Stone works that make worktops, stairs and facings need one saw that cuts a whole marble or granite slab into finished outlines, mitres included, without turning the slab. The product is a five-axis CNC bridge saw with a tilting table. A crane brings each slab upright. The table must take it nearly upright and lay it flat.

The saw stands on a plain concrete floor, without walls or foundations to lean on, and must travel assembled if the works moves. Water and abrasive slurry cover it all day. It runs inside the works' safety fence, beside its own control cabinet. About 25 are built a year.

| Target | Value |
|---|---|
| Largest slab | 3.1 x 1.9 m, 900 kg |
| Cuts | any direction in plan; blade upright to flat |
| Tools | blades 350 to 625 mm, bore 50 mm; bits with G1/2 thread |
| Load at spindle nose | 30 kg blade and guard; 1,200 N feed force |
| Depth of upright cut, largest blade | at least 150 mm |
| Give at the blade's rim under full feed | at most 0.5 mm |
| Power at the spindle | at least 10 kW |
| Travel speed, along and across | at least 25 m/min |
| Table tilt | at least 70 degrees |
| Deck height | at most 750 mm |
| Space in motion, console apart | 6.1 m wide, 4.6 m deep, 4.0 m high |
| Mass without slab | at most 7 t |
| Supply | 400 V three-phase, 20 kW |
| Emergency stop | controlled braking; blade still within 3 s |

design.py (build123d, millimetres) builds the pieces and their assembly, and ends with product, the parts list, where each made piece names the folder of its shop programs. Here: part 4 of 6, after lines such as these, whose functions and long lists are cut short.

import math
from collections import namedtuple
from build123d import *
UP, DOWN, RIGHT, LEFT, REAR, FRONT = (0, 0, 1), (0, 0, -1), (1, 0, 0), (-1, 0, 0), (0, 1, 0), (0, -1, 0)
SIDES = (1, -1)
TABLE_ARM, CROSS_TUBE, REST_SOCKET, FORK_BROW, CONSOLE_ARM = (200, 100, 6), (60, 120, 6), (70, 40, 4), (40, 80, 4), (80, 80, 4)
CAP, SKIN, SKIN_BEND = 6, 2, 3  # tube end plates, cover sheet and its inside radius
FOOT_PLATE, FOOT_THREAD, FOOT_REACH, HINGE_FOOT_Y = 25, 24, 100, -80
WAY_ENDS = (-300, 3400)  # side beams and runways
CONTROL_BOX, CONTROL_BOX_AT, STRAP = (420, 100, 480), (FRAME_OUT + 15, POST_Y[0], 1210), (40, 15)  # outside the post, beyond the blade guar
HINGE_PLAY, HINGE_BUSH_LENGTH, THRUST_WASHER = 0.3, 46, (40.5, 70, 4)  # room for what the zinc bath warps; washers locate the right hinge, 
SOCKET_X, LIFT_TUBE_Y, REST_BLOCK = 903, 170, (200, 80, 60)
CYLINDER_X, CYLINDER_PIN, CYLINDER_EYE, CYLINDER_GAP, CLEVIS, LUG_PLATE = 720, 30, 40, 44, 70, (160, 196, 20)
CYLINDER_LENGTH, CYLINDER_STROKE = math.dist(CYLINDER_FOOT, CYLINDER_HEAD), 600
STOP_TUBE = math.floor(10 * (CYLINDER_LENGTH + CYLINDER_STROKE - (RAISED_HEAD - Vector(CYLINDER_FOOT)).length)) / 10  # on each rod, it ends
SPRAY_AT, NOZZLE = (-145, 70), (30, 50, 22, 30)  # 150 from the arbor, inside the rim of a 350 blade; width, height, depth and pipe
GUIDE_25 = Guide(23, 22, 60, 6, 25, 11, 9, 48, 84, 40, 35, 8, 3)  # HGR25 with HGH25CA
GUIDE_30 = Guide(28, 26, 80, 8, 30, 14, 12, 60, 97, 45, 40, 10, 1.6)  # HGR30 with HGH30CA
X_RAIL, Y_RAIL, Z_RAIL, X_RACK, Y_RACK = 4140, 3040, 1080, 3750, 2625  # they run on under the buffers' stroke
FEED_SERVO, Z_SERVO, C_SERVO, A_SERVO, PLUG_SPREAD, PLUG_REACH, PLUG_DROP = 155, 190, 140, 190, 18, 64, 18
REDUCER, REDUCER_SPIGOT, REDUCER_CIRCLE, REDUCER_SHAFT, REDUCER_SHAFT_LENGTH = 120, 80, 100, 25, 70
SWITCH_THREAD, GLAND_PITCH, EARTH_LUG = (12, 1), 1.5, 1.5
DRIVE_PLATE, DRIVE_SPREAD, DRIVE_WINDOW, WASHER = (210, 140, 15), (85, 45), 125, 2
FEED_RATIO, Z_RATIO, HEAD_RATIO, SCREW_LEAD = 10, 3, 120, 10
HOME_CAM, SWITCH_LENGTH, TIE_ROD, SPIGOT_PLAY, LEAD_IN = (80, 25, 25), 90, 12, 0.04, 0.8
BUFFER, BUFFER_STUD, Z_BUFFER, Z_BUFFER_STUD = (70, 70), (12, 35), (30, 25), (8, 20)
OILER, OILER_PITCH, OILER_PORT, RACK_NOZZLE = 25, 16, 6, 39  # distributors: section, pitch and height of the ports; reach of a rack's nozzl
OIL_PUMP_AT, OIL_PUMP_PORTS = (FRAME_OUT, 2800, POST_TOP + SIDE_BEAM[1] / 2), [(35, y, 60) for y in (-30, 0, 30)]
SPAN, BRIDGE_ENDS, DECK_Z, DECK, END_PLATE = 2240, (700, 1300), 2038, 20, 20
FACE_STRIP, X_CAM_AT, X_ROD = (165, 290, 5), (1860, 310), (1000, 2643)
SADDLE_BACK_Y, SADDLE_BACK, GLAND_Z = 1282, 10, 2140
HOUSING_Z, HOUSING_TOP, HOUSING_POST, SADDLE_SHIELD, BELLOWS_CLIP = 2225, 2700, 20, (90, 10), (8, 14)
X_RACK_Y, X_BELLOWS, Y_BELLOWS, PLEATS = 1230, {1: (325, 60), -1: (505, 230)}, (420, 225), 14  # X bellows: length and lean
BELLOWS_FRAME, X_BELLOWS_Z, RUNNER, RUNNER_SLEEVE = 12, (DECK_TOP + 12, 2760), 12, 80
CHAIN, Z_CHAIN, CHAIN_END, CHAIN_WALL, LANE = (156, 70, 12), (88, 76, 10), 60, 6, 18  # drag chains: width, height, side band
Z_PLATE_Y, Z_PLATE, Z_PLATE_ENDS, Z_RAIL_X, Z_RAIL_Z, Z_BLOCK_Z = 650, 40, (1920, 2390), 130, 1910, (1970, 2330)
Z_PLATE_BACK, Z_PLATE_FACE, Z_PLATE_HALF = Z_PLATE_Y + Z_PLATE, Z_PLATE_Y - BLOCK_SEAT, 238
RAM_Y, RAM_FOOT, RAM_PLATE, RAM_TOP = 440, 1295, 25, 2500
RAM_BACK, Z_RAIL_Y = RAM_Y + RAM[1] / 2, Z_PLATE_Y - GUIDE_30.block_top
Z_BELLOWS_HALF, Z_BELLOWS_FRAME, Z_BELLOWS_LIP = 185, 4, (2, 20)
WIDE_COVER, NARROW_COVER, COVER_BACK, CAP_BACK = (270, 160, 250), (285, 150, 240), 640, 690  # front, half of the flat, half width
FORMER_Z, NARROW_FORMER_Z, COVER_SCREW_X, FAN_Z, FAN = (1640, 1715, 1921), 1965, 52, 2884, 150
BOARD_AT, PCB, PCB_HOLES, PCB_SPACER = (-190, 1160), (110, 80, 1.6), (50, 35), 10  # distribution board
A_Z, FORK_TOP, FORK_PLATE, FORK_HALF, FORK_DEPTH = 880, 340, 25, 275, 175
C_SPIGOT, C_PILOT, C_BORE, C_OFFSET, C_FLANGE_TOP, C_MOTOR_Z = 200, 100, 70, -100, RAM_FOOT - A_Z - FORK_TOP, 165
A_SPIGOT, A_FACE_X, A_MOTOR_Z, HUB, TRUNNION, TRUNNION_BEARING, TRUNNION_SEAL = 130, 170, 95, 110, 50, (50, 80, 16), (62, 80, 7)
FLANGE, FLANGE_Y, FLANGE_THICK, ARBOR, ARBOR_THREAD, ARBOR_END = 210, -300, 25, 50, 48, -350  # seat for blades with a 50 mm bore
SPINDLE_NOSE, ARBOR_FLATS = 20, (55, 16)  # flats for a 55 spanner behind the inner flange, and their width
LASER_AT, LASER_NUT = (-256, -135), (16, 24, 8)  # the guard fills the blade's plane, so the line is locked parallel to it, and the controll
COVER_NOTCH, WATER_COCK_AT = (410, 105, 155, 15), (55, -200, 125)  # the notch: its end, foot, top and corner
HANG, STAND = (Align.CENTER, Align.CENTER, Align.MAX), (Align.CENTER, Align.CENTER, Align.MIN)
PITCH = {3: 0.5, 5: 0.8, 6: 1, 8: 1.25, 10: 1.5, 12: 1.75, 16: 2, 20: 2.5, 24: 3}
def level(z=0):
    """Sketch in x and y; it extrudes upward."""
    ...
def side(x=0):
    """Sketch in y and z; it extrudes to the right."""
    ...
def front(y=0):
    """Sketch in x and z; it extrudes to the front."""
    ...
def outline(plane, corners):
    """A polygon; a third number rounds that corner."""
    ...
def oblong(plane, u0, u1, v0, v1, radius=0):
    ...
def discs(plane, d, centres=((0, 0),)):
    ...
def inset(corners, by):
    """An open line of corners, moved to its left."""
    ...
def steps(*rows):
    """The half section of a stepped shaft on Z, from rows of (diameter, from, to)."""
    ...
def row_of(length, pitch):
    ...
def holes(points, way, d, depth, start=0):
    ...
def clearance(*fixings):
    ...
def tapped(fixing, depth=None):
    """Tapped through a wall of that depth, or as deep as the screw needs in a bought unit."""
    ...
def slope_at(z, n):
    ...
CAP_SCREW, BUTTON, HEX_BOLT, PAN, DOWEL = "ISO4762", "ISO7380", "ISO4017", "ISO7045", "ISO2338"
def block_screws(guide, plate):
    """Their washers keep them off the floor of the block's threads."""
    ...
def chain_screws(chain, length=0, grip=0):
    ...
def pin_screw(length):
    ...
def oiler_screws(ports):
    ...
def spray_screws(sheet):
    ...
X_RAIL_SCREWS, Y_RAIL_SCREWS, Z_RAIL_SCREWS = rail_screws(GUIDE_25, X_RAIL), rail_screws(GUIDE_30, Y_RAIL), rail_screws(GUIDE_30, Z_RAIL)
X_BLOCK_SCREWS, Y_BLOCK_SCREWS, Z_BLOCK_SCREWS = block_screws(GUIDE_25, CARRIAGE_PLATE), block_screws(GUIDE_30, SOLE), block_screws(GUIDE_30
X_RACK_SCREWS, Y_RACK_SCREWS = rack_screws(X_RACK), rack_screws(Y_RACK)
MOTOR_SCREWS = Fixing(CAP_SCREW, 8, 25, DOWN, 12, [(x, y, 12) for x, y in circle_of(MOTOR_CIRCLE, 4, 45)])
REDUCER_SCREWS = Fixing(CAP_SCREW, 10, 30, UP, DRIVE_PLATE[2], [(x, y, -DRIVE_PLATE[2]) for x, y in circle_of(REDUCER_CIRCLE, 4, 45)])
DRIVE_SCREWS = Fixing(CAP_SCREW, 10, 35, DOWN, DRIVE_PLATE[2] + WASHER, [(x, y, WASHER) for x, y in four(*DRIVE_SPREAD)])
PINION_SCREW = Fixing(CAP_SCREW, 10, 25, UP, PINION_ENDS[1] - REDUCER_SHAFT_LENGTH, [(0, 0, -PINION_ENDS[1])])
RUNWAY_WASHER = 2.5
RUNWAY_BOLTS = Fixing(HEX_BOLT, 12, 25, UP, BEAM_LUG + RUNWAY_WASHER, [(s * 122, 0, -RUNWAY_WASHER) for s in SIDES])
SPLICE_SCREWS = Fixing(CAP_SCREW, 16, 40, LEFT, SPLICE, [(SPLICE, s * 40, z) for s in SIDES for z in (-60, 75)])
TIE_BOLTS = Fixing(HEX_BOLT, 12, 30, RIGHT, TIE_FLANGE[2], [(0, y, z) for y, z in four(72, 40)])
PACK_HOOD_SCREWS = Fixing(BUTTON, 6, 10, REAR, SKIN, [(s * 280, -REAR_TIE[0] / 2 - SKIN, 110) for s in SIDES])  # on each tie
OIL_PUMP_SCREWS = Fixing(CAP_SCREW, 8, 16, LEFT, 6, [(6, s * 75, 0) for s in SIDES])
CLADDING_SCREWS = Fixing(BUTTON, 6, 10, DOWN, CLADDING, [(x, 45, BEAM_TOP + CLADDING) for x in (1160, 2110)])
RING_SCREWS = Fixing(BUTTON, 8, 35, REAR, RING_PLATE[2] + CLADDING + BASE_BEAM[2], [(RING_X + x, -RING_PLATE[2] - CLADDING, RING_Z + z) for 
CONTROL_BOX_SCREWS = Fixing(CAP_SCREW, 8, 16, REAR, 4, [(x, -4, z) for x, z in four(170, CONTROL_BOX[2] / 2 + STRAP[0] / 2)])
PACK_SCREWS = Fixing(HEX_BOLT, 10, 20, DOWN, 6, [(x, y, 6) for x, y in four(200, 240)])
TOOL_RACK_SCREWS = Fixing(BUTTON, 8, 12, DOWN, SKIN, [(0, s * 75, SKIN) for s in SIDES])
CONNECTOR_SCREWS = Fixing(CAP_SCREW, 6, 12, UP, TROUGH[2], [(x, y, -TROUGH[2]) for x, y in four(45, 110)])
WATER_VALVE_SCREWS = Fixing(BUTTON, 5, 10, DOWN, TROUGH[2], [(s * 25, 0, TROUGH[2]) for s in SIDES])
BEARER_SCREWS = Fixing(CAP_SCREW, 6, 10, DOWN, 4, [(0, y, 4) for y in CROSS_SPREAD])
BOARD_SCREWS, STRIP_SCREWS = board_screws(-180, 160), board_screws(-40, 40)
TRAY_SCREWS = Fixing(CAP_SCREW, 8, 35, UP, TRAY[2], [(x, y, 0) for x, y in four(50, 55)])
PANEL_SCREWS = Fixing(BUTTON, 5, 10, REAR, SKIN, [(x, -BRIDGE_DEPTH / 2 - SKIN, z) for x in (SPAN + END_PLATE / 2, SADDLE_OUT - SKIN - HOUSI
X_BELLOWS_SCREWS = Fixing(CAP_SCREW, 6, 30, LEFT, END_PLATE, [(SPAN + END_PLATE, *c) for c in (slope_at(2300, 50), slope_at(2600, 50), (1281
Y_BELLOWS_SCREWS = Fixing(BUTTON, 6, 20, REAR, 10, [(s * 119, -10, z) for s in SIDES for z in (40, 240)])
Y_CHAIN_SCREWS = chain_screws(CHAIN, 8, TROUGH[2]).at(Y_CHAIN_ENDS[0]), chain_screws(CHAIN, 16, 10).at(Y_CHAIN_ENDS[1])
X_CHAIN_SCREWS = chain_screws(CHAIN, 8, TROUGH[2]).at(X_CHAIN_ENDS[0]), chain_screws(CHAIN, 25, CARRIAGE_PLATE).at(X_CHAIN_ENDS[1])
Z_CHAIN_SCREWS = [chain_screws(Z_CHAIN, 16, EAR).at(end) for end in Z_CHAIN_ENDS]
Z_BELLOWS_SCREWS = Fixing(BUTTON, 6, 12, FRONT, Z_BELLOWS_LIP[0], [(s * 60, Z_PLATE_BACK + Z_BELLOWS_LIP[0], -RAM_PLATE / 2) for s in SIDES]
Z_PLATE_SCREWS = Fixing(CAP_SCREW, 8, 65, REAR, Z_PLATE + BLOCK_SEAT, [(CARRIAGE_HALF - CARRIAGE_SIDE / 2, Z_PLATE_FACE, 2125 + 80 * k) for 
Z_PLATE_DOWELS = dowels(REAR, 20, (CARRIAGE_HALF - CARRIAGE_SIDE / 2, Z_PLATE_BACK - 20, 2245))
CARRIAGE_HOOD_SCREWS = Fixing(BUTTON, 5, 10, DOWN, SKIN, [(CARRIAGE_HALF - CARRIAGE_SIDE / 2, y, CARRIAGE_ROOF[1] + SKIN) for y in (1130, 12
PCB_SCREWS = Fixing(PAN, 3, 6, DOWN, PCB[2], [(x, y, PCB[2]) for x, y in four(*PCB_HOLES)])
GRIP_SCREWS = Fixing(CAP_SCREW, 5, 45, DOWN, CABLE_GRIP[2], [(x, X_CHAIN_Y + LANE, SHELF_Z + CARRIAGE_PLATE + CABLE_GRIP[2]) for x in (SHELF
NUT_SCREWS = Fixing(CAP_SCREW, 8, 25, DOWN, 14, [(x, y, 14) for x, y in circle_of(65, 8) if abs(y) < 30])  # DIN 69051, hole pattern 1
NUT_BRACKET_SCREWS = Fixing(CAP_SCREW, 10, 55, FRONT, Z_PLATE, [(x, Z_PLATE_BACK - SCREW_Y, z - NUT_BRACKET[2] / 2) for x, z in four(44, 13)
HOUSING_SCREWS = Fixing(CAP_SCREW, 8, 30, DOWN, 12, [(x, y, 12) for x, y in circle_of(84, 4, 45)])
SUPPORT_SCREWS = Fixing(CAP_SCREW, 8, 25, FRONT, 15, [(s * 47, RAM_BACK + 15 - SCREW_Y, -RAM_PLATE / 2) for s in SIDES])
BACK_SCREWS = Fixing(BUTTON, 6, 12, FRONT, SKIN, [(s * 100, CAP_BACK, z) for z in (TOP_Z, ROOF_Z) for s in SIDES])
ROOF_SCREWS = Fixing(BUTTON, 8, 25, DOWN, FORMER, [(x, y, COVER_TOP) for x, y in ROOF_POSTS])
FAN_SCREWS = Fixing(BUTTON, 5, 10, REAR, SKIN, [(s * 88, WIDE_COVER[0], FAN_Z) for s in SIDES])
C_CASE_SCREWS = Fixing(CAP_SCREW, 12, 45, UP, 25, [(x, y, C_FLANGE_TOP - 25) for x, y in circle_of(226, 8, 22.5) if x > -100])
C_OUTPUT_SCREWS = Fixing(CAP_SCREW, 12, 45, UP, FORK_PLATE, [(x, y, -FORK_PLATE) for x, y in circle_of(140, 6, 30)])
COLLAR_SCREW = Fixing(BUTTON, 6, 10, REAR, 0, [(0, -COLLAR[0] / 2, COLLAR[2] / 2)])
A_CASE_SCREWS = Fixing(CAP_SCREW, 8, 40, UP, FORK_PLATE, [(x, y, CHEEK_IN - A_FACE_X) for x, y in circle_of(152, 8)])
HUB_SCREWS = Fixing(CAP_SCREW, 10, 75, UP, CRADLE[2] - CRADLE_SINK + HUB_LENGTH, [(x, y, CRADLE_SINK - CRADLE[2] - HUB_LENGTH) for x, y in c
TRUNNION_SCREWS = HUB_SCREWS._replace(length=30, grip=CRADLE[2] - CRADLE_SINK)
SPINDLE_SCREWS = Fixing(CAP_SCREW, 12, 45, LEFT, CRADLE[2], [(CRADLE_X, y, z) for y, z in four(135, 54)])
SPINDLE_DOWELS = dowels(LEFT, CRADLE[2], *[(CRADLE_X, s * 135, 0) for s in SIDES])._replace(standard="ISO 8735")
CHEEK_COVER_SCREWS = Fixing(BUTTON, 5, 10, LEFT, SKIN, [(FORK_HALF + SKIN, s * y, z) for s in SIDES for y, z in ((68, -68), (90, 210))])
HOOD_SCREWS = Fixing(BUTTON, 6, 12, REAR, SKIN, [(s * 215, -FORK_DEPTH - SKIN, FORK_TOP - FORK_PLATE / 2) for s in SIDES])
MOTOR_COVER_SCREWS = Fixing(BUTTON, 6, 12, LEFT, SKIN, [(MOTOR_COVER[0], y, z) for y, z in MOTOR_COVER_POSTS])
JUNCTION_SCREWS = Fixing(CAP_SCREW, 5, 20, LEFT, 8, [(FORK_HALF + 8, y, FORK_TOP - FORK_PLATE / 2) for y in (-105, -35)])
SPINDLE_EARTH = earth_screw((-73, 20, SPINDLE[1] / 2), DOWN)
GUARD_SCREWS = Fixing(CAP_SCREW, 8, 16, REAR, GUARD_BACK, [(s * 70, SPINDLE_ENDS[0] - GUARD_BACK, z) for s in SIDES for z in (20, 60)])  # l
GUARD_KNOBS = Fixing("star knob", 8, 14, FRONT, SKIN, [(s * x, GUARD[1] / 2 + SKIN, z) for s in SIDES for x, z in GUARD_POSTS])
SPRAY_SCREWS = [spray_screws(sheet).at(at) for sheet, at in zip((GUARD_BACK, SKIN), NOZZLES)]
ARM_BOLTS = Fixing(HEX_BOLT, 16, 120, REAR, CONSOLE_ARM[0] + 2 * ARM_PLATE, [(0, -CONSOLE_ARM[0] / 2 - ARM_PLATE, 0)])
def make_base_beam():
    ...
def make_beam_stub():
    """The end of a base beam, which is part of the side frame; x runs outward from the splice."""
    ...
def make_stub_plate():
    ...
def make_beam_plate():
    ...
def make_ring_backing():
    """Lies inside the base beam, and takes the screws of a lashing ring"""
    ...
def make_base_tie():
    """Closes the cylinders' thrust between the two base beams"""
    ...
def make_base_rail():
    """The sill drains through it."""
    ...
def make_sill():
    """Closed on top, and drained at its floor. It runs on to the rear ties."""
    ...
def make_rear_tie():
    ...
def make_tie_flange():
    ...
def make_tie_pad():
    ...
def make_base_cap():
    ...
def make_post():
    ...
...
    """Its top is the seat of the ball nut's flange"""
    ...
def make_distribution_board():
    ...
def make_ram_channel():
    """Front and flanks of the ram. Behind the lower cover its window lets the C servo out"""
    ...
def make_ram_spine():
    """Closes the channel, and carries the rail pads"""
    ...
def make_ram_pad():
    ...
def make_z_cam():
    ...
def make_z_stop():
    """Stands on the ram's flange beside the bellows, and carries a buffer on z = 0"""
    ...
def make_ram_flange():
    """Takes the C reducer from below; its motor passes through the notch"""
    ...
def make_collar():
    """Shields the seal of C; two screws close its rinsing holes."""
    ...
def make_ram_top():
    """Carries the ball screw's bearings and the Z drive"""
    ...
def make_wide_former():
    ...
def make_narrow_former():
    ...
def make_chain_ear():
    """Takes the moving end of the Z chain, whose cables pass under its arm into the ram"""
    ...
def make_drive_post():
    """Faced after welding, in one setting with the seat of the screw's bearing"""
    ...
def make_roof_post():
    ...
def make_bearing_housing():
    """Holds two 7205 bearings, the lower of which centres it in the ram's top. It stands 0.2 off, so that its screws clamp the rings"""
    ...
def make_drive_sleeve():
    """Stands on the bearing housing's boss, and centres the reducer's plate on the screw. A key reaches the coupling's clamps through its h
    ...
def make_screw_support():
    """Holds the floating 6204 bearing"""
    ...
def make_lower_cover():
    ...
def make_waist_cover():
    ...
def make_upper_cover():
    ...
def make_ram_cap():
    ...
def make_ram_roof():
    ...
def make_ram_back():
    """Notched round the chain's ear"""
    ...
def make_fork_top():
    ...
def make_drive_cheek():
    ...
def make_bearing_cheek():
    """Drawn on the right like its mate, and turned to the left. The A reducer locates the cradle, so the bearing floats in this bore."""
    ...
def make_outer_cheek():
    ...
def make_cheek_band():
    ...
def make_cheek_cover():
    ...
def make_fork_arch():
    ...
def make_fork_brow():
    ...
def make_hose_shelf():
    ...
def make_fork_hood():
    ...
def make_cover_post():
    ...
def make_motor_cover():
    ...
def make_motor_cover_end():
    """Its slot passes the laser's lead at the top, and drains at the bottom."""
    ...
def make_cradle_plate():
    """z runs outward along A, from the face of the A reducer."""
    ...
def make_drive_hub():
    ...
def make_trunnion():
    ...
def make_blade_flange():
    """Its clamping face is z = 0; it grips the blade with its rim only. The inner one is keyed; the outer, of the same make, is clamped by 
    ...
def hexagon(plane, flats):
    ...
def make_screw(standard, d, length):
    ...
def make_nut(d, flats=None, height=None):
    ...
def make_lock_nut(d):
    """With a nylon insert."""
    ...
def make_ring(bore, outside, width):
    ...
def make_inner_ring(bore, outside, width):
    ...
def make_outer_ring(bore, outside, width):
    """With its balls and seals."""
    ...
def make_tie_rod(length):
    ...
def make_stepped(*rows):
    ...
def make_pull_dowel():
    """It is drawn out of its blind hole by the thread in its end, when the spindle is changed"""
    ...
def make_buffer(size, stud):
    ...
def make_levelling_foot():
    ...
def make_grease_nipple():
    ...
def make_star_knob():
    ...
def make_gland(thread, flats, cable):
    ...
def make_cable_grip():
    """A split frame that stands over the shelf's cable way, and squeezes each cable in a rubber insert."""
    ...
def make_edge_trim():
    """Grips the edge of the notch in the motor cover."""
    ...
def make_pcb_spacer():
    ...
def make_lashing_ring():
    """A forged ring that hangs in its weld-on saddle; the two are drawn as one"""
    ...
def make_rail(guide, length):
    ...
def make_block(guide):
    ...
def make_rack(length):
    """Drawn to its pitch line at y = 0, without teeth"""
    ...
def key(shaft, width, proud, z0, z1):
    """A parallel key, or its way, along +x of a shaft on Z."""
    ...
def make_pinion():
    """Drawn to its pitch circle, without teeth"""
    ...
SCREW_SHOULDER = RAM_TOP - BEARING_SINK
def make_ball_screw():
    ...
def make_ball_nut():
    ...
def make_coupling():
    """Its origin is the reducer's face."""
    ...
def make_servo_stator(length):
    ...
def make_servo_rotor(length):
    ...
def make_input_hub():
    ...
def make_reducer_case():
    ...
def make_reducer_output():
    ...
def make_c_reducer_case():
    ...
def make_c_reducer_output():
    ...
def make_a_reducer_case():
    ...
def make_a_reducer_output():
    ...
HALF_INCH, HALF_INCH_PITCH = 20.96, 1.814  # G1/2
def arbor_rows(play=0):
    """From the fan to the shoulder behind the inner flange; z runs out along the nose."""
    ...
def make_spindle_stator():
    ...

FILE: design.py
def make_spindle_rotor():
    shoulder, seat_end = -FLANGE_Y - FLANGE_THICK, -FLANGE_Y + FLANGE_THICK - 2
    with BuildPart() as rotor:
        revolve(steps(*arbor_rows(), (ARBOR - SPIGOT_PLAY, shoulder, seat_end), (ARBOR_THREAD, seat_end, -ARBOR_END)), Axis.Z)
        extrude(*key(ARBOR, 14, 3.5, shoulder + 2, -FLANGE_Y - 2))  # it ends short of the blade
        for s in SIDES:  # a spanner holds the shaft here while the nut or a bit is worked
            extrude(oblong(side(s * ARBOR_FLATS[0] / 2), -ARBOR, ARBOR, shoulder - 2 - ARBOR_FLATS[1], shoulder - 2), s * 10, mode=Mode.SUBTRACT)
        holes([(0, 0, -ARBOR_END)], DOWN, 36, 8)
        holes([(0, 0, -ARBOR_END)], DOWN, HALF_INCH, 35)  # G1/2 for drills and milling bits
        holes([(0, 0, -ARBOR_END)], DOWN, 10, 170)  # water
    return rotor.part


def make_water_cock():
    """Screws into the spindle's inlet at x = 0, and sends the water through the shaft or up to the guard's hose"""
    with BuildPart() as cock:
        extrude(discs(side(-12), HALF_INCH), 12)
        extrude(oblong(side(), -17, 17, -17, 17, 4), 40)
        extrude(discs(level(17), 22, [(20, 0)]), 33)  # quick coupling
        extrude(discs(front(-17), 10, [(20, 0)]), 4)
        extrude(oblong(front(-21), 2, 38, -6, 6, 5), 6)  # butterfly handle
    return cock.part


def make_spray_nozzle():
    """Lies on a plate at y = 0, and fans water onto one face of the blade, which flings it to the rim"""
    width, height, depth, pipe = NOZZLE
    with BuildPart() as nozzle:
        extrude(oblong(front(), -width / 2, width / 2, -height / 2, height / 2, 5), depth)
        extrude(discs(front(pipe), 12), pipe)
        extrude(discs(level(height / 2), 20, [(0, -depth / 2)]), 25)  # quick coupling to the other nozzle
        extrude(discs(side(-width / 2 - 20), 20, [(-depth / 2, 0)]), 20)  # inlet, plugged on the door
        holes([(0, pipe, 0)], FRONT, 5, pipe + depth / 2)
        tapped(spray_screws(SKIN))
    return nozzle.part


def make_blade():
    with BuildPart() as blade:
        extrude(discs(level(), 625), 4)
        holes([(0, 0, 0)], UP, ARBOR, 4)
        with PolarLocations(305, 36):
            Box(36, 8, 4, align=STAND, mode=Mode.SUBTRACT)
    return blade.part


def make_tool():
    return make_stepped((21, -25, 0), (40, 0, 22), (24, 22, 45), (36, 45, 60), (16, 60, 95))


# ================================================================ cylinders, bellows, chains and boxes
def cylinder_eye(z):
    extrude(discs(side(), 64, [(0, z)]), CYLINDER_EYE / 2, both=True)


def make_cylinder_barrel():
    end = CYLINDER_LENGTH - 110
    with BuildPart() as barrel:
        revolve(steps((40, 20, 55), (95, 55, end - 40), (105, end - 40, end)), Axis.Z)
        extrude(oblong(front(85), -25, 25, 70, 150), 45)  # load-holding valve with two G3/8 ports
        cylinder_eye(0)
        revolve(steps((80.1, 100, end - 50), (45.1, end - 50, end)), Axis.Z, mode=Mode.SUBTRACT)
        holes([(30, 0, 0)], LEFT, CYLINDER_PIN + 0.02, 60)
    return barrel.part


def make_cylinder_rod():
    piston = CYLINDER_LENGTH - 160 - CYLINDER_STROKE
    with BuildPart() as rod:
        revolve(steps((80, 110, piston), (60, piston, piston + STOP_TUBE), (45, piston + STOP_TUBE, CYLINDER_LENGTH - 52), (38, CYLINDER_LENGTH - 52, CYLINDER_LENGTH - 20)), Axis.Z)
        cylinder_eye(CYLINDER_LENGTH)
        holes([(30, 0, CYLINDER_LENGTH)], LEFT, CYLINDER_PIN + 0.02, 60)
    return rod.part


def bellows_section(plane, line, depth, width):
    return outline(plane, inset(line, depth) + inset(line, depth + width)[::-1])


def pleats(planes, lines, depth):
    """Coated cloth that zigzags between its ridges, which follow the lines, and its valleys."""
    with BuildPart() as cloth:
        loft([bellows_section(plane, line, depth * (k % 2), 2) for k, (plane, line) in enumerate(zip(planes, lines))], ruled=True)
    return cloth.part


def x_bellows_line():
    foot, top = X_BELLOWS_Z
    return [(1296, 2620), (1296, top), slope_at(top, 65), slope_at(foot, 65)]


def make_x_bellows(hand):
    (length, lean), (foot, top) = X_BELLOWS[hand], X_BELLOWS_Z
    planes, lines = [], []
    for share in (k / (2 * PLEATS) for k in range(2 * PLEATS + 1)):
        tilt = math.atan(share * lean / (top - foot))
        x = SPAN - BELLOWS_FRAME - share * (length - BELLOWS_FRAME - RUNNER)
        planes.append(Plane((hand * x, 0, foot), x_dir=REAR, z_dir=(math.cos(tilt), 0, hand * math.sin(tilt))))
        lines.append([(y, (z - foot) / math.cos(tilt)) for y, z in x_bellows_line()])
    return pleats(planes, lines, 18)


def make_x_bellows_frame():
    with BuildPart() as frame:
        extrude(bellows_section(side(SPAN), x_bellows_line(), 0, 30), BELLOWS_FRAME, dir=LEFT)
        extrude(outline(side(SPAN), [slope_at(X_BELLOWS_Z[0], 55), slope_at(HOUSING_TOP, 55), (BRIDGE_ENDS[0], HOUSING_TOP), (BRIDGE_ENDS[0], X_BELLOWS_Z[0])]), 2, dir=LEFT)  # splash flap
        tapped(X_BELLOWS_SCREWS, BELLOWS_FRAME)
    return frame.part


def make_bellows_runner(hand):
    """Holds the last pleat, and slides on the rod."""
    (y, z), top = X_ROD, X_BELLOWS_Z[1]
    with BuildPart() as runner:
        extrude(outline(side(), [(y - 16, z - 16, 12), (y + 16, z - 16, 12), (y + 16, top - 25), (y + 120, top - 25), (y + 120, top), (y - 16, top)]), RUNNER)
        extrude(oblong(side(0 if hand > 0 else RUNNER - RUNNER_SLEEVE), y - 16, y + 16, z - 16, top - 30, 12), RUNNER_SLEEVE)
        holes([(-RUNNER_SLEEVE, y, z)], RIGHT, TIE_ROD + 0.3, 2 * RUNNER_SLEEVE)
    return runner.part


Y_BELLOWS_LINE = [(134, 10), (134, 295), (-134, 295), (-134, 10)]


def make_y_bellows(length):
    """Pushed back for the journey; in use its free end is hooked to the saddle."""
    planes = [front(BELLOWS_FRAME + (length - BELLOWS_FRAME) * k / (2 * PLEATS)) for k in range(2 * PLEATS + 1)]
    return pleats(planes, [Y_BELLOWS_LINE] * len(planes), 14)


def make_y_bellows_frame():
    with BuildPart() as frame:
        extrude(bellows_section(front(BELLOWS_FRAME), Y_BELLOWS_LINE, 0, 24), BELLOWS_FRAME)
        tapped(Y_BELLOWS_SCREWS, BELLOWS_FRAME)
    return frame.part


Z_BELLOWS_LINE = [(Z_BELLOWS_HALF, RAM_BACK + 2), (Z_BELLOWS_HALF, Z_PLATE_BACK - 2), (-Z_BELLOWS_HALF, Z_PLATE_BACK - 2), (-Z_BELLOWS_HALF, RAM_BACK + 2)]


def make_z_bellows():
    """With the ram's spine it shuts in the rails and the screw, from the ram's flange up to the Z plate"""
    z0, z1 = RAM_FOOT + RAM_PLATE + Z_BELLOWS_FRAME, Z_PLATE_ENDS[0] - Z_BELLOWS_FRAME
    planes = [level(z0 + (z1 - z0) * k / (2 * PLEATS)) for k in range(2 * PLEATS + 1)]
    return pleats(planes, [Z_BELLOWS_LINE] * len(planes), 18)


def make_z_bellows_frame():
    """Lies on z = 0, and is screwed on by its lip"""
    sheet, lip = Z_BELLOWS_LIP
    with BuildPart() as frame:
        extrude(bellows_section(level(), Z_BELLOWS_LINE, -2, 22), Z_BELLOWS_FRAME, dir=UP)
        extrude(oblong(front(Z_PLATE_BACK + sheet), -Z_BELLOWS_HALF, Z_BELLOWS_HALF, -lip, Z_BELLOWS_FRAME), sheet)
        clearance(Z_BELLOWS_SCREWS)
    return frame.part


def make_chain_bracket(chain):
    """The end link of a drag chain; the chain leaves along +x."""
    width, height, band = chain
    with BuildPart() as link:
        extrude(oblong(side(), -height / 2, height / 2, -width / 2, width / 2), CHAIN_END)
        extrude(outline(level(), [(0, -height / 2), (CHAIN_END + 25, -height / 2, 24), (CHAIN_END + 25, height / 2, 24), (0, height / 2)]), width / 2, both=True)
        extrude(oblong(level(), 0, 2 * CHAIN_END, CHAIN_WALL - height / 2, height / 2 - CHAIN_WALL), width / 2 - band, both=True, mode=Mode.SUBTRACT)
        extrude(oblong(level(), CHAIN_END, 2 * CHAIN_END, -height, height), width / 2 - band, both=True, mode=Mode.SUBTRACT)
        tapped(chain_screws(chain), CHAIN_WALL)
    return link.part


def make_connector_box():
    with BuildPart() as box:
        extrude(oblong(level(), -70, 70, -150, 150, 8), 130)
        extrude(oblong(level(20), -66, 66, -146, 146, 4), 106, mode=Mode.SUBTRACT)
        for y in (-95, 0, 95):  # multipole plugs for the cabinet's cables
            extrude(oblong(level(130), -22, 22, y - 42, y + 42, 5), 30)
        extrude(discs(side(70), 44, [(-60, 85)]), 20)  # keyed socket for the console
        tapped(CONNECTOR_SCREWS)
    return box.part


def make_water_valve():
    """Hangs under z = 0, outside the connector box; the works' hose comes to its rear."""
    with BuildPart() as valve:
        extrude(oblong(level(-60), -35, 35, -30, 30, 5), 60)
        extrude(discs(side(35), 24, [(0, -37)]), 15)  # outlet
        extrude(discs(front(55), 30, [(0, -37)]), 25)  # inlet
        holes([(0, 55, -37)], FRONT, HALF_INCH, 18)
        extrude(oblong(level(-105), -20, 20, -20, 20, 4), 45)  # coil and pressure switch
        tapped(WATER_VALVE_SCREWS)
    return valve.part


def make_oil_pump():
    """Hangs on the side beam by its face at x = 0"""
    with BuildPart() as pump:
        extrude(oblong(side(), -95, 95, -45, 45, 8), OIL_PUMP_SCREWS.grip)
        extrude(oblong(level(-100), 0, 130, -55, 55), 100 + OIL_PUMP_PORTS[0][2] - OILER_PORT)
        extrude(discs(level(-280), 110, [(70, 0)]), 180)  # tank
        extrude(discs(level(), 10, [p[:2] for p in OIL_PUMP_PORTS]), OIL_PUMP_PORTS[0][2])
        clearance(OIL_PUMP_SCREWS)
    return pump.part


def oiler_ports(ports):
    return [(x, 0, OILER + OILER_PORT) for x in row_of(ports * OILER_PITCH, OILER_PITCH)]


def make_oiler(ports):
    """Meters a shot of oil to each of its outlets"""
    with BuildPart() as block:
        Box((ports + 2) * OILER_PITCH, OILER, OILER, align=STAND)
        extrude(discs(level(OILER), 10, [p[:2] for p in oiler_ports(ports)]), OILER_PORT)
        clearance(oiler_screws(ports))
    return block.part


def make_rack_nozzle():
    """Drips oil on a rack's teeth"""
    with BuildPart() as nozzle:
        revolve(steps((6, -RACK_NOZZLE, -25), (8, -25, 0), (10, 0, 2 * OILER_PORT)), Axis.Z)
        extrude(hexagon(level(), 13), OILER_PORT)
    return nozzle.part


def make_control_box():
    x, depth, z = CONTROL_BOX[0] / 2, CONTROL_BOX[1], CONTROL_BOX[2] / 2
    with BuildPart() as box:
        extrude(oblong(front(), -x, x, -z, z, 15), depth)
        extrude(oblong(front(-3), 3 - x, x - 3, 3 - z, z - 3, 12), depth - 6, mode=Mode.SUBTRACT)
        extrude(oblong(front(), 20 - x, x - 20, -z - STRAP[0], z + STRAP[0], 8), CONTROL_BOX_SCREWS.grip)
        extrude(discs(front(-depth), 40, [(100, 140)]), 30)  # stop button
        extrude(discs(front(-depth), 28, [(100, 40)]), 12)  # reset
        clearance(CONTROL_BOX_SCREWS)
    return box.part


def make_hydraulic_pack():
    with BuildPart() as pack:
        extrude(oblong(level(), -230, 230, -270, 270, 10), PACK_SCREWS.grip)
        extrude(oblong(level(), -170, -10, -260, 260, 15), 220)  # tank
        extrude(discs(front(250), 170, [(85, 90)]), 340)  # motor
        extrude(oblong(level(), 10, 160, -230, -90), 150)  # pump and valve block
        clearance(PACK_SCREWS)
    return pack.part


def make_console():
    with BuildPart() as console:
        extrude(outline(front(), [(-125, 0, 8), (125, 0, 8), (125, 240, 25), (20, 275, 25), (-125, 275, 8)]), 245, both=True)
        extrude(oblong(side(-125), -200, 50, 45, 235, 5), 4, mode=Mode.SUBTRACT)  # 12 inch screen
        extrude(discs(side(-150), 40, [(170, 200)]), 25)  # stop button
        extrude(discs(side(-137), 28, [(100, 60), (150, 60), (200, 60)]), 12)  # loading key, table up and table down
        extrude(oblong(front(245), -CONSOLE_ARM[0] / 2 - 0.5, CONSOLE_ARM[0] / 2 + 0.5, 100, 101 + CONSOLE_ARM[1], 8), 100, mode=Mode.SUBTRACT)  # clamping socket for the arm
    return console.part


def make_junction_box():
    with BuildPart() as box:
        extrude(oblong(side(FORK_HALF + SKIN), -150, -15, 290, 345, 4), 100)
        clearance(JUNCTION_SCREWS)
        holes(JUNCTION_SCREWS.points, RIGHT, 10, 100)
    return box.part


def make_fan():
    with BuildPart() as fan:
        extrude(oblong(front(WIDE_COVER[0] + SKIN + 51), -96, 96, FAN_Z - 78, FAN_Z + 78, 60), 51)
        with BuildSketch(front(WIDE_COVER[0] + SKIN + 51)):
            with Locations((0, FAN_Z)):
                Circle(FAN / 2 - 2)
                Circle(30, mode=Mode.SUBTRACT)
                with PolarLocations(50, 5):
                    Rectangle(56, 22, mode=Mode.SUBTRACT)
        extrude(amount=51, mode=Mode.SUBTRACT)
        tapped(FAN_SCREWS)
    return fan.part


# ================================================================ the pieces
S235, S355, C45, DC01, STAINLESS = "mild steel S235", "structural steel S355", "steel C45", "steel DC01", "stainless steel 304"
ZINC, SHEET, GREY, PALE, WHITE, RED, OCHRE, BLACK = "zinc steel", "stainless steel", "#94959d paint", "#c6c7c9 paint", "#e2e2e6 paint", "#c2403f paint", "#c4933f paint", "#2b292d paint"
X_GUIDE, Y_GUIDE, Z_GUIDE = (f"linear guide HGH{size}CA, rail {length}" for size, length in ((25, X_RAIL), (30, Y_RAIL), (30, Z_RAIL)))
X_RACK_SET, Y_RACK_SET = (f"helical rack set, module 2, {length} long, with 30-tooth pinion" for length in (X_RACK, Y_RACK))
FEED_MOTOR = "servo motor 400 V 1.3 kW, 8.3 N m, 1500 rpm, absolute encoder"
Z_MOTOR = FEED_MOTOR + ", 24 V brake"
C_MOTOR = "servo motor 400 V 1 kW, 4.8 N m, 2000 rpm, absolute encoder"
A_MOTOR = Z_MOTOR
FEED_REDUCER, Z_REDUCER = (f"planetary reducer {ratio}:1, size 115, with clamp hub" for ratio in (FEED_RATIO, Z_RATIO))
C_REDUCER, A_REDUCER = (f"{kind} cycloidal reducer {HEAD_RATIO}:1, 490 N m, with main bearings, seals and clamp hub" for kind in ("hollow", "solid"))
BALL_SCREW, CYLINDER = "ball screw 32 x 10, preloaded", "double-acting hydraulic cylinder 80 / 45 x 600, 160 bar, with stop tube, end cushions, spherical eyes and a load-holding valve on both ports"
SPINDLE_MOTOR = "saw spindle motor 400 V 11 kW, 72 N m, 1450 to 6000 rpm, with fan, thermistor, spanner flats, a dowel hole and slot in each side, and water through the shaft"
X_COVER, Y_COVER = (f"{axis} bellows with end frame and hook-and-loop end" for axis in "XY")
Z_COVER = "Z bellows with two end frames"
REDUCER_THREADS = REDUCER_SCREWS.threads() + MOTOR_SCREWS.at(Pos(0, 0, REDUCER)).threads()


def made(make, material, finish, **more):
    return make, {"folder": make.__name__.removeprefix("make_"), "material": material, "finish": finish, **more}


def unit(name, finish, grams, threads=None):
    return {"bought": name, "finish": finish, "grams": grams, **({"threads": threads} if threads else {})}


def screw(fixing):
    return lambda: make_screw(*fixing[:3]), {"bought": "{} M{}x{}".format(*fixing[:3])}


def male(d, z0, z1, pitch=None):
    return [{"male": True, "d": d, "pitch": pitch or PITCH[d], "from": [0, 0, z0], "to": [0, 0, z1]}]


def female(d, z0, z1, pitch=None):
    return [{**male(d, z0, z1, pitch)[0], "male": False}]


def tie_rod(length):
    return lambda: make_tie_rod(length), unit(f"stainless tie rod {TIE_ROD} x {length}, ends threaded", "stainless steel", round(0.89 * length), male(TIE_ROD, 0, -45) + male(TIE_ROD, 45 - length, -length))


def gland(thread, flats, cable, grams):
    return lambda: make_gland(thread, flats, cable), unit(f"cable gland M{thread}x{GLAND_PITCH}", "nickel", grams, male(thread, 0, -SADDLE_BACK, GLAND_PITCH))


def half_inch(is_male, start, depth):
    return [{"male": is_male, "d": HALF_INCH, "pitch": HALF_INCH_PITCH, "from": start, "to": (start[0] - depth, *start[1:])}]


def cloth(name, finish, grams):
    return {**unit(name, finish, grams), "material": "fabric"}


def chain(name, size, grams):
    return unit(name, "black plastic", grams, chain_screws(size).threads(CHAIN_WALL))


PIECES = {
    # frame
    "Base beam": made(make_base_beam, S355, ZINC),
    "Beam plate": made(make_beam_plate, S355, ZINC),
    "Beam stub": made(make_beam_stub, S355, ZINC),
    "Stub plate": made(make_stub_plate, S355, ZINC),
    "Splice screw": screw(SPLICE_SCREWS),
    "Ring backing": made(make_ring_backing, S355, ZINC),
    "Base tie": made(make_base_tie, S355, ZINC),
    "Base rail": made(make_base_rail, S355, ZINC),
    "Sill": made(make_sill, S355, ZINC),
    "Rear tie": made(make_rear_tie, S355, ZINC),
    "Tie flange": made(make_tie_flange, S235, ZINC),
    "Tie pad": made(make_tie_pad, S235, ZINC),
    "Tie bolt": screw(TIE_BOLTS),
    "Base cap": made(make_base_cap, S235, ZINC),
    "Post": made(make_post, S355, ZINC),
    "Diagonal": made(make_diagonal, S355, ZINC),
    "Inner gusset": made(make_inner_gusset, S235, ZINC),
    "Outer gusset": made(make_outer_gusset, S235, ZINC),
    "Foot gusset": made(make_foot_gusset, S235, ZINC),
    "Console pad": made(make_console_pad, S235, ZINC),
    "Foot plate": made(make_foot_plate, S235, ZINC),
    "Levelling foot": (make_levelling_foot, unit("levelling foot M24, pad 100", "zinc steel", 1100, male(FOOT_THREAD, 24, 100))),
    "Foot nut": (lambda: make_nut(FOOT_THREAD), {"bought": "ISO4032 M24"}),
    "Side beam": made(make_side_beam, S355, ZINC),
    "Beam cap": made(make_beam_cap, S235, ZINC),
    "Beam lug": made(make_beam_lug, S235, ZINC),
    "Runway lug": made(make_runway_lug, S235, GREY),
    "Runway bolt": screw(RUNWAY_BOLTS),
    "Runway washer": (lambda: make_ring(13, 24, RUNWAY_WASHER), {"bought": "ISO7089 M12"}),
    "Runway": made(make_runway, S355, GREY),
    "Runway end": made(make_runway_end, S235, GREY),
    "Y rail pad": made(make_y_rail_pad, S235, GREY),
    "Y rack pad": made(make_y_rack_pad, S235, GREY),
    "Y rail": (lambda: make_rail(GUIDE_30, Y_RAIL), unit(Y_GUIDE, "steel", 13600)),
    "Y rail screw": screw(Y_RAIL_SCREWS),
    "Y rack": (lambda: make_rack(Y_RACK), unit(Y_RACK_SET, "blackened steel", 10700)),
    "Y rack screw": screw(Y_RACK_SCREWS),
    "Y stop": made(make_y_stop, S235, GREY),
    "Buffer": (lambda: make_buffer(BUFFER, BUFFER_STUD), unit("cellular polyurethane buffer 70 x 70, 250 J, with M12 stud", "black rubber", 260, male(BUFFER_STUD[0], 0, -BUFFER_STUD[1]))),
    "Home cam": made(make_home_cam, S235, GREY),
    "Travel pad": made(make_travel_pad, S235, GREY),
    "Front Y bellows": (lambda: make_y_bellows(Y_BELLOWS[0]), cloth(Y_COVER, "#c9cace plastic", 2500)),
    "Rear Y bellows": (lambda: make_y_bellows(Y_BELLOWS[1]), cloth(Y_COVER, "#c9cace plastic", 2500)),
    "Y bellows frame": (make_y_bellows_frame, unit(Y_COVER, "aluminium", 620, Y_BELLOWS_SCREWS.threads(BELLOWS_FRAME))),
    "Y bellows screw": screw(Y_BELLOWS_SCREWS),
    "Y bellows rod": tie_rod(WAY_ENDS[1] - WAY_ENDS[0] + 60),
    "Rod nut": (lambda: make_lock_nut(TIE_ROD), {"bought": "ISO7040 M12"}),
    "Right cladding": made(make_right_cladding, STAINLESS, SHEET),
    "Left cladding": made(make_left_cladding, STAINLESS, SHEET),
    "Middle cladding": made(make_middle_cladding, STAINLESS, "stainless steel"),
    "Cladding screw": screw(CLADDING_SCREWS),
    "Ring plate": made(make_ring_plate, S235, ZINC),
    "Lashing ring": (make_lashing_ring, {**unit("weld-on lashing ring, 3 t", "zinc steel", 800), "material": S355}),
    "Ring screw": screw(RING_SCREWS),
    "Box strap": made(make_box_strap, S235, ZINC),
    "Control box": (make_control_box, unit("control box 24 V with stop and reset buttons", WHITE, 12000)),
    "Control box screw": screw(CONTROL_BOX_SCREWS),
    "Pack bearer": made(make_pack_bearer, S235, ZINC),
    "Hydraulic pack": (make_hydraulic_pack, unit("hydraulic power pack 400 V 1.5 kW, 6 l/min, relief valve 120 bar, with 24 V 4/3 valve", "dark grey paint", 45000)),
    "Pack bolt": screw(PACK_SCREWS),
    "Pack hood": made(make_pack_hood, STAINLESS, SHEET),
    "Pack hood screw": screw(PACK_HOOD_SCREWS),
    "Oil pump": (make_oil_pump, unit("central lubrication pump 24 V 30 W, 1.5 l, with level and pressure switch", "grey paint", 3200)),
    "Oil pump screw": screw(OIL_PUMP_SCREWS),
    "Trough bracket": made(make_trough_bracket, S235, GREY),
    "Y trough": made(make_y_trough, S235, GREY),
    "Connector box": (make_connector_box, unit("connector box IP65, 400 V 63 A multipole plugs, with earth bar and cable glands", "grey paint", 5500, CONNECTOR_SCREWS.threads())),
    "Connector screw": screw(CONNECTOR_SCREWS),
    "Water valve": (make_water_valve, unit("solenoid water valve G1/2, 24 V 8 W, with pressure switch", "brass", 950, WATER_VALVE_SCREWS.threads())),
    "Valve screw": screw(WATER_VALVE_SCREWS),
    "Chain bracket": (lambda: make_chain_bracket(CHAIN), chain("end bracket of a 132 x 58 drag chain, with steel thread inserts", CHAIN, 320)),
    "Trough screw": screw(Y_CHAIN_SCREWS[0]),
    # tool rack
    "Rack leg": made(make_rack_leg, S355, ZINC),
    "Rack leg plate": made(make_rack_leg_plate, S235, ZINC),
    "Tool tray": made(make_tool_tray, DC01, WHITE),
    "Tool bridge": made(make_tool_bridge, DC01, WHITE),
    "Tool screen": made(make_tool_screen, DC01, WHITE),
    "Tool tray screw": screw(TOOL_RACK_SCREWS),
    "Diamond bit": (make_tool, unit("diamond milling bit with G1/2 shank", "blackened steel", 450)),
    # table hinges and cylinders
    "Hinge back": made(make_hinge_back, S355, ZINC),
    "Hinge foot": made(make_hinge_foot, S355, ZINC),
    "Hinge rib": made(make_hinge_rib, S355, ZINC),
    "Hinge lug": made(make_hinge_lug, S355, ZINC),
    "Hinge pin": made(make_hinge_pin, C45, "zinc steel"),
    "Thrust washer": (lambda: make_ring(*THRUST_WASHER), unit("bronze thrust washer 40 x 70 x 4", "phosphor bronze", 90)),
    "Grease nipple": (make_grease_nipple, unit("grease nipple DIN 71412 A, M6", "zinc steel", 4, male(6, 0, -6))),
    "End washer": made(make_end_washer, S235, "zinc steel"),
    "End screw": screw(pin_screw(0)),
    "Lug plate": made(make_lug_plate, S355, ZINC),
    "Cylinder lug": made(make_cylinder_lug, S355, ZINC),
    "Cylinder pin": made(make_cylinder_pin, C45, "zinc steel"),
    "Rest block": made(make_rest_block, S235, ZINC, threads=female(20, REST_BLOCK[2], REST_BLOCK[2] - 42)),
    "Rest bolt": (lambda: make_screw(HEX_BOLT, 20, 60), {"bought": "ISO4017 M20x60"}),
    "Rest nut": (lambda: make_nut(20), {"bought": "ISO4032 M20"}),
    "Switch arm": made(make_switch_arm, S235, ZINC),
    "Cylinder barrel": (make_cylinder_barrel, unit(CYLINDER, "black paint", 19000)),
    "Cylinder rod": (make_cylinder_rod, unit(CYLINDER, "chrome", 12500)),
    # table
    "Table arm": made(make_table_arm, S355, ZINC),
    "Arm cap": made(make_arm_cap, S235, ZINC),
    "Lift tube": made(make_lift_tube, S355, ZINC),
    "Cross tube": made(make_cross_tube, S355, ZINC),
    "Cross tube cap": made(make_cross_tube_cap, S235, ZINC),
    "Rest socket": made(make_rest_socket, S355, ZINC),
    "Middle pad": made(make_middle_pad, S235, ZINC),
    "Hinge leaf": made(make_hinge_leaf, S355, ZINC),
    "Hinge web": made(make_hinge_web, S355, ZINC),
    "Hinge bush": made(make_hinge_bush, "phosphor bronze", "phosphor bronze"),
    "Bearer": made(make_bearer, "aluminium 6063-T6", "aluminium"),
    "Bearer cap": made(make_bearer_cap, "aluminium 5052-H32", "aluminium"),
    "Bearer screw": screw(BEARER_SCREWS),
    "Right board": made(make_right_board, "plywood", OCHRE),
    "Left board": made(make_left_board, "plywood", OCHRE),
    "Middle board": made(make_middle_board, "plywood", OCHRE),
    "Lipping": made(make_lipping, "beech", RED),
    "Middle lipping": made(make_middle_lipping, "beech", OCHRE),
    "Board screw": screw(BOARD_SCREWS),
    # what lies on the table
    "Lower arm": made(make_lower_arm, S235, PALE),
    "Upper arm": made(make_upper_arm, S235, PALE),
    "Arm sleeve": made(make_arm_sleeve, S235, PALE),
    "Arm link": made(make_arm_link, S235, PALE),
    "Arm bracket": made(make_arm_bracket, S235, PALE),
    "Bracket back": made(make_bracket_back, S235, PALE),
    "Arm bolt": screw(ARM_BOLTS),
    "Arm nut": (lambda: make_lock_nut(ARM_BOLTS.d), {"bought": "ISO7040 M16"}),
    "Console": (make_console, unit("operator console 24 V with 12 inch touchscreen, stop button, loading key and hold-to-run table buttons", WHITE, 14000)),
    "Guard rim": made(make_guard_rim, STAINLESS, "stainless steel"),
    "Guard side": made(make_guard_side, STAINLESS, SHEET),

    "Guard post": made(make_guard_post, STAINLESS, SHEET),
    "Guard door": made(make_guard_door, STAINLESS, SHEET),
    "Guard knob": (make_star_knob, unit("star knob 40 with stainless M8 x 14 stud", "black plastic", 30, male(GUARD_KNOBS.d, 0, -GUARD_KNOBS.length))),
    "Spray nozzle": (make_spray_nozzle, unit("flat-fan nozzle for a saw blade, 15 l/min, with two 12 mm quick couplings", "brass", 300, spray_screws(SKIN).threads())),
    "Spray screw": screw(SPRAY_SCREWS[0]),
    "Slab rest": made(make_slab_rest, S355, ZINC),
    "Blade": (make_blade, unit("segmented diamond blade 625 x 4 x 50", "steel", 8500)),
    # bridge
    "Deck": made(make_deck, S355, GREY),
    "Bridge shell": made(make_bridge_shell, S355, PALE),
    "Bridge back": made(make_bridge_back, S355, GREY),
    "Diaphragm": made(make_diaphragm, S235, GREY),
    "Keel": made(make_keel, S355, GREY),
    "Keel cap": made(make_keel_cap, S235, GREY),
    "Ledge bar": made(make_ledge_bar, S235, PALE),
    "Ledge rib": made(make_ledge_rib, S235, PALE),
    "Girder": made(make_girder, S355, GREY),
    "Girder cap": made(make_girder_cap, S235, GREY),
    "Girder strip": made(make_girder_strip, S235, GREY),
    "Hanging box": made(make_hanging_box, S235, GREY),
    "Box floor": made(make_box_floor, S235, GREY),
    "Tray rod": made(make_tray_rod, S235, PALE),
    "Hanging tray": made(make_hanging_tray, "aluminium 5052-H32", "aluminium"),
    "Tray tongue": made(make_tray_tongue, "aluminium 5052-H32", "aluminium"),
    "Tray screw": screw(TRAY_SCREWS),
    "Face strip": made(make_face_strip, S235, PALE),
    "X rail pad": made(make_x_rail_pad, S235, PALE),
    "X rack pad": made(make_x_rack_pad, S235, GREY),
    "X rail": (lambda: make_rail(GUIDE_25, X_RAIL), unit(X_GUIDE, "steel", 13300)),
    "X rail screw": screw(X_RAIL_SCREWS),
    "X rack": (lambda: make_rack(X_RACK), unit(X_RACK_SET, "blackened steel", 15300)),
    "X rack screw": screw(X_RACK_SCREWS),
    "X stop": made(make_x_stop, S235, PALE),
    "Right X bellows": (lambda: make_x_bellows(1), cloth(X_COVER, "black rubber", 6000)),
    "Left X bellows": (lambda: make_x_bellows(-1), cloth(X_COVER, "black rubber", 6000)),
    "X bellows frame": (make_x_bellows_frame, unit(X_COVER, "black paint", 1100, X_BELLOWS_SCREWS.threads(BELLOWS_FRAME))),
    "Right runner": (lambda: make_bellows_runner(1), unit(X_COVER, "black paint", 750)),
    "Left runner": (lambda: make_bellows_runner(-1), unit(X_COVER, "black paint", 750)),
    "X bellows screw": screw(X_BELLOWS_SCREWS),
    "X bellows rod": tie_rod(2 * (SPAN + 2 * END_PLATE)),
    "X trough": made(make_x_trough, S235, GREY),
    "End plate": made(make_end_plate, S355, PALE),
    "Sole": made(make_sole, S355, GREY),
    "Left sole": made(make_left_sole, S355, GREY),
    "Striker": made(make_striker, S235, GREY),
    "Saddle cheek": made(make_saddle_cheek, S355, PALE),
    "Saddle top": made(make_saddle_top, S355, PALE),
    "Saddle back": made(make_saddle_back, S235, PALE),
    "Motor gland": gland(20, 24, 12, 35),
    "Switch gland": gland(12, 14, 5, 12),
    "Saddle shield": made(make_saddle_shield, S235, PALE),
    "Housing post": made(make_housing_post, S235, PALE),
    "Housing panel": made(make_housing_panel, STAINLESS, SHEET),
    "Housing lid": made(make_housing_lid, STAINLESS, SHEET),
    "Housing screw": screw(PANEL_SCREWS),
    "Chain shelf": made(make_chain_shelf, S235, PALE),
    "Chain end screw": screw(Y_CHAIN_SCREWS[1]),
    "Y block": (lambda: make_block(GUIDE_30), unit(Y_GUIDE, "steel", 880, block_screws(GUIDE_30, 0).threads(GUIDE_30.thread))),
    "Y block screw": screw(Y_BLOCK_SCREWS),
    "Block washer": (lambda: make_ring(8.4, 16, GUIDE_30.washer), {"bought": "ISO7089 M8"}),
    "Home switch": (lambda: make_stepped((SWITCH_THREAD[0], 0, SWITCH_LENGTH)), unit("inductive switch M12, 4 mm range, 24 V PNP, with keyed plug", "nickel", 45, male(SWITCH_THREAD[0], 0, SWITCH_LENGTH, SWITCH_THREAD[1]))),
    "Switch nut": (lambda: make_nut(SWITCH_THREAD[0], 18, 6), {"bought": "ISO4035 M12x1"}),
    # drives of Y (right, left), X and Z
    "Drive plate": made(make_drive_plate, S235, "zinc steel"),
    "Reducer screw": screw(REDUCER_SCREWS),
    "Drive washer": (lambda: make_ring(10.5, 20, WASHER), {"bought": "ISO7089 M10"}),
    "Drive screw": screw(DRIVE_SCREWS),
    "Motor screw": screw(MOTOR_SCREWS),
    "Reducer case": (make_reducer_case, unit(FEED_REDUCER, "dark grey paint", 5600, REDUCER_THREADS)),
    "Reducer input": (make_input_hub, unit(FEED_REDUCER, "steel", 400)),
    "Reducer output": (make_reducer_output, unit(FEED_REDUCER, "steel", 2000, PINION_SCREW.threads())),
    "Servo stator": (lambda: make_servo_stator(FEED_SERVO), unit(FEED_MOTOR, "black paint", 5400)),
    "Servo rotor": (lambda: make_servo_rotor(FEED_SERVO), unit(FEED_MOTOR, "steel", 1700)),
    "Y pinion": (make_pinion, unit(Y_RACK_SET, "blackened steel", 900)),
    "X pinion": (make_pinion, unit(X_RACK_SET, "blackened steel", 900)),
    "Pinion screw": screw(PINION_SCREW),
    "Z reducer case": (make_reducer_case, unit(Z_REDUCER, "dark grey paint", 5600, REDUCER_THREADS)),
    "Z reducer input": (make_input_hub, unit(Z_REDUCER, "steel", 400)),
    "Z reducer output": (make_reducer_output, unit(Z_REDUCER, "steel", 2000)),
    "Z servo stator": (lambda: make_servo_stator(Z_SERVO), unit(Z_MOTOR, "black paint", 6900)),
    "Z servo rotor": (lambda: make_servo_rotor(Z_SERVO), unit(Z_MOTOR, "steel", 2100)),
    # carriage
    "Carriage back": made(make_carriage_back, S355, GREY),
    "Carriage ear": made(make_carriage_ear, S235, GREY),
    "Carriage side": made(make_carriage_side, S355, PALE),
    "Carriage shelf": made(make_carriage_shelf, S355, GREY),
    "Carriage hood": made(make_carriage_hood, STAINLESS, SHEET),
    "Carriage hood screw": screw(CARRIAGE_HOOD_SCREWS),
    "X block": (lambda: make_block(GUIDE_25), unit(X_GUIDE, "steel", 510, block_screws(GUIDE_25, 0).threads(GUIDE_25.thread))),
    "X block screw": screw(X_BLOCK_SCREWS),
    "X block washer": (lambda: make_ring(6.4, 17, GUIDE_25.washer), unit("heavy washer DIN 7349, 6.4", "zinc steel", 5)),
    "Cable grip": (make_cable_grip, unit("split cable grip with rubber inserts", "black plastic", 300)),
    "Grip screw": screw(GRIP_SCREWS),
    "X chain screw": screw(X_CHAIN_SCREWS[1]),
    "Distribution board": made(make_distribution_board, "FR4", "green"),
    "Board spacer": (make_pcb_spacer, unit("hexagon spacer M3 x 10, male and female", "brass", 2, male(3, 0, -6) + female(3, PCB_SPACER, 3))),
    "PCB screw": screw(PCB_SCREWS),
    "Z plate": made(make_z_plate, S355, PALE),
    "Z plate screw": screw(Z_PLATE_SCREWS),
    "Dowel": (lambda: make_stepped((Z_PLATE_DOWELS.d, 0, Z_PLATE_DOWELS.length)), {"bought": "{} {}x{}".format(*Z_PLATE_DOWELS[:3])}),
    "Z block": (lambda: make_block(GUIDE_30), unit(Z_GUIDE, "steel", 880, block_screws(GUIDE_30, 0).threads(GUIDE_30.thread))),
    "Z block screw": screw(Z_BLOCK_SCREWS),
    "Nut bracket": made(make_nut_bracket, C45, "blackened steel"),
    "Ball nut": (make_ball_nut, unit(BALL_SCREW, "steel", 1100)),
    "Nut screw": screw(NUT_SCREWS),
    "Nut bracket screw": screw(NUT_BRACKET_SCREWS),
    "Z chain bracket": (lambda: make_chain_bracket(Z_CHAIN), chain("end bracket of a 68 x 64 drag chain with separators, with steel thread inserts", Z_CHAIN, 200)),
    "Z chain screw": screw(Z_CHAIN_SCREWS[0]),
    # ram
    "Ram channel": made(make_ram_channel, S355, GREY),
    "Ram spine": made(make_ram_spine, S355, GREY),
    "Ram pad": made(make_ram_pad, S235, GREY),
    "Z rail": (lambda: make_rail(GUIDE_30, Z_RAIL), unit(Z_GUIDE, "steel", 4800)),
    "Z rail screw": screw(Z_RAIL_SCREWS),
    "Ram flange": made(make_ram_flange, S355, GREY),
    "Ram top": made(make_ram_top, S355, GREY),
    "Wide former": made(make_wide_former, S235, GREY),
    "Narrow former": made(make_narrow_former, S235, GREY),
    "Chain ear": made(make_chain_ear, S235, GREY),
    "Z cam": made(make_z_cam, S235, GREY),
    "Z stop": made(make_z_stop, S235, GREY),
    "Z buffer": (lambda: make_buffer(Z_BUFFER, Z_BUFFER_STUD), unit("rubber-metal buffer 30 x 25 with M8 stud", "black rubber", 45, male(Z_BUFFER_STUD[0], 0, -Z_BUFFER_STUD[1]))),
    "Z bellows": (make_z_bellows, cloth(Z_COVER, "black rubber", 900)),
    "Z bellows frame": (make_z_bellows_frame, unit(Z_COVER, "aluminium", 190)),
    "Z bellows screw": screw(Z_BELLOWS_SCREWS),
    "Drive post": made(make_drive_post, S235, GREY),
    "Roof post": made(make_roof_post, S235, GREY),
    "Ball screw": (make_ball_screw, unit(BALL_SCREW, "steel", 5400, male(25, SCREW_SHOULDER + 30, SCREW_SHOULDER + 46, 1.5))),
    "Thrust inner ring": (lambda: make_inner_ring(25, 52, 15), unit("angular-contact bearing 7205 B, for pairing", "steel", 45)),
    "Thrust outer ring": (lambda: make_outer_ring(25, 52, 15), unit("angular-contact bearing 7205 B, for pairing", "steel", 85)),
    "Locknut": (lambda: make_nut(25, 34, 12), unit("precision locknut M25x1.5", "blackened steel", 50, female(25, 0, 12, 1.5))),
    "Coupling": (make_coupling, unit("keyed bellows coupling 20 / 25 with clamp hubs, 80 N m", "aluminium", 450)),
    "Bearing housing": made(make_bearing_housing, C45, "blackened steel"),
    "Bearing housing screw": screw(HOUSING_SCREWS),
    "Drive sleeve": made(make_drive_sleeve, "aluminium 6061-T6", "aluminium"),
    "Screw support": made(make_screw_support, S355, "blackened steel"),
    "Support screw": screw(SUPPORT_SCREWS),
    "Foot inner ring": (lambda: make_inner_ring(20, 47, 14), {"bought": "BEARING 6204"}),
    "Foot outer ring": (lambda: make_outer_ring(20, 47, 14), {"bought": "BEARING 6204"}),
    "Lower cover": made(make_lower_cover, STAINLESS, "stainless steel"),
    "Waist cover": made(make_waist_cover, STAINLESS, SHEET),
    "Upper cover": made(make_upper_cover, STAINLESS, SHEET),
    "Ram cap": made(make_ram_cap, STAINLESS, SHEET),
    "Ram roof": made(make_ram_roof, "aluminium 5052-H32", "aluminium"),
    "Ram back": made(make_ram_back, STAINLESS, SHEET),
    "Cover screw": screw(BACK_SCREWS),
    "Roof screw": screw(ROOF_SCREWS),
    "Fan": (make_fan, unit("fan 24 V 12 W, 150 mm", "#b9b7a8 plastic", 800, FAN_SCREWS.threads())),
    "Fan screw": screw(FAN_SCREWS),
    "C reducer case": (make_c_reducer_case, unit(C_REDUCER, "dark grey paint", 13000, MOTOR_SCREWS.at(Pos(C_OFFSET, 0, C_MOTOR_Z)).threads())),
    "C reducer input": (make_input_hub, unit(C_REDUCER, "steel", 400)),
    "C reducer output": (make_c_reducer_output, unit(C_REDUCER, "steel", 9000, C_OUTPUT_SCREWS.threads())),
    "C case screw": screw(C_CASE_SCREWS),
    "C servo stator": (lambda: make_servo_stator(C_SERVO), unit(C_MOTOR, "black paint", 4200)),
    "C servo rotor": (lambda: make_servo_rotor(C_SERVO), unit(C_MOTOR, "steel", 1300)),
    # fork
    "Fork top": made(make_fork_top, S355, PALE),
    "C output screw": screw(C_OUTPUT_SCREWS),
    "Drive cheek": made(make_drive_cheek, S355, PALE),
    "Bearing cheek": made(make_bearing_cheek, S355, PALE),
    "Outer cheek": made(make_outer_cheek, S355, PALE),
    "Cheek band": made(make_cheek_band, S235, PALE),
    "Cheek cover": made(make_cheek_cover, STAINLESS, SHEET),
    "Cheek cover screw": screw(CHEEK_COVER_SCREWS),
    "Fork arch": made(make_fork_arch, S355, PALE),
    "Fork brow": made(make_fork_brow, S235, PALE),
    "Hose shelf": made(make_hose_shelf, S235, WHITE),
    "Fork hood": made(make_fork_hood, DC01, PALE),
    "Collar": made(make_collar, S235, PALE),
    "Collar screw": screw(COLLAR_SCREW),
    "Hood screw": screw(HOOD_SCREWS),
    "Cover post": made(make_cover_post, S235, PALE),
    "Motor cover": made(make_motor_cover, DC01, BLACK),
    "Motor cover end": made(make_motor_cover_end, DC01, BLACK),
    "Motor cover screw": screw(MOTOR_COVER_SCREWS),
    "Edge trim": (make_edge_trim, {**unit("edge trim with steel clip core, EPDM, for 2 mm sheet", "black rubber", 25), "material": "rubber"}),
    "Junction box": (make_junction_box, unit("sealed junction box 24 V with keyed plugs", "grey paint", 450)),
    "Junction screw": screw(JUNCTION_SCREWS),
    "Line laser": (lambda: make_stepped((22, -105, -10), (LASER_NUT[0], -10, 20)), unit("line laser 24 V 20 mW, M16", "#c9c24a paint", 150, male(LASER_NUT[0], -10, 20))),
    "Laser nut": (lambda: make_nut(*LASER_NUT), {"bought": "ISO4035 M16"}),
    "A reducer case": (make_a_reducer_case, unit(A_REDUCER, "dark grey paint", 6500, A_CASE_SCREWS.threads() + MOTOR_SCREWS.at(Pos(0, 0, A_MOTOR_Z)).threads())),
    "A reducer input": (make_input_hub, unit(A_REDUCER, "steel", 400)),
    "A reducer output": (make_a_reducer_output, unit(A_REDUCER, "steel", 2600, HUB_SCREWS.threads())),
    "A case screw": screw(A_CASE_SCREWS),
    "A servo stator": (lambda: make_servo_stator(A_SERVO), unit(A_MOTOR, "black paint", 6900)),
    "A servo rotor": (lambda: make_servo_rotor(A_SERVO), unit(A_MOTOR, "steel", 2100)),
    "Trunnion outer ring": (lambda: make_outer_ring(*TRUNNION_BEARING), unit("ball bearing 6010-2RS", "steel", 175)),
    "Trunnion inner ring": (lambda: make_inner_ring(*TRUNNION_BEARING), unit("ball bearing 6010-2RS", "steel", 85)),
    "Trunnion seal": (lambda: make_ring(TRUNNION_SEAL[0] - 0.6, TRUNNION_SEAL[1] + 0.3, TRUNNION_SEAL[2]), {**unit("shaft seal 62 x 80 x 7, NBR", "black rubber", 30), "material": "rubber"}),
    # cradle and spindle
    "Cradle plate": made(make_cradle_plate, S355, "#7f8781 paint"),
    "Drive hub": made(make_drive_hub, C45, "nickel"),
    "Trunnion": made(make_trunnion, C45, "nickel"),
    "Hub screw": screw(HUB_SCREWS),
    "Trunnion screw": screw(TRUNNION_SCREWS),
    "Spindle stator": (make_spindle_stator, unit(SPINDLE_MOTOR, "#55565c paint", 58000, SPINDLE_SCREWS.threads() + SPINDLE_SCREWS.mirrored().threads() + GUARD_SCREWS.threads() + SPINDLE_EARTH.threads() + half_inch(False, WATER_COCK_AT, 16))),
    "Spindle screw": screw(SPINDLE_SCREWS),
    "Pull dowel": (make_pull_dowel, unit("dowel pin {}, {} m6 x {}, with pulling thread".format(*SPINDLE_DOWELS[:3]), "steel", 14)),
    "Guard screw": screw(GUARD_SCREWS),
    "Water cock": (make_water_cock, unit("three-way ball valve G1/2 with quick coupling", "nickel", 320, half_inch(True, (0, 0, 0), 12))),
    "Spindle rotor": (make_spindle_rotor, unit(SPINDLE_MOTOR, "steel", 24000, male(ARBOR_THREAD, FLANGE_THICK - FLANGE_Y - 2, -ARBOR_END, 2))),
    "Blade flange": made(make_blade_flange, C45, RED),
    "Blade nut": (lambda: make_nut(ARBOR_THREAD, 65, 20), unit("blade nut M48x2", "steel", 290, female(ARBOR_THREAD, 0, 20, 2))),
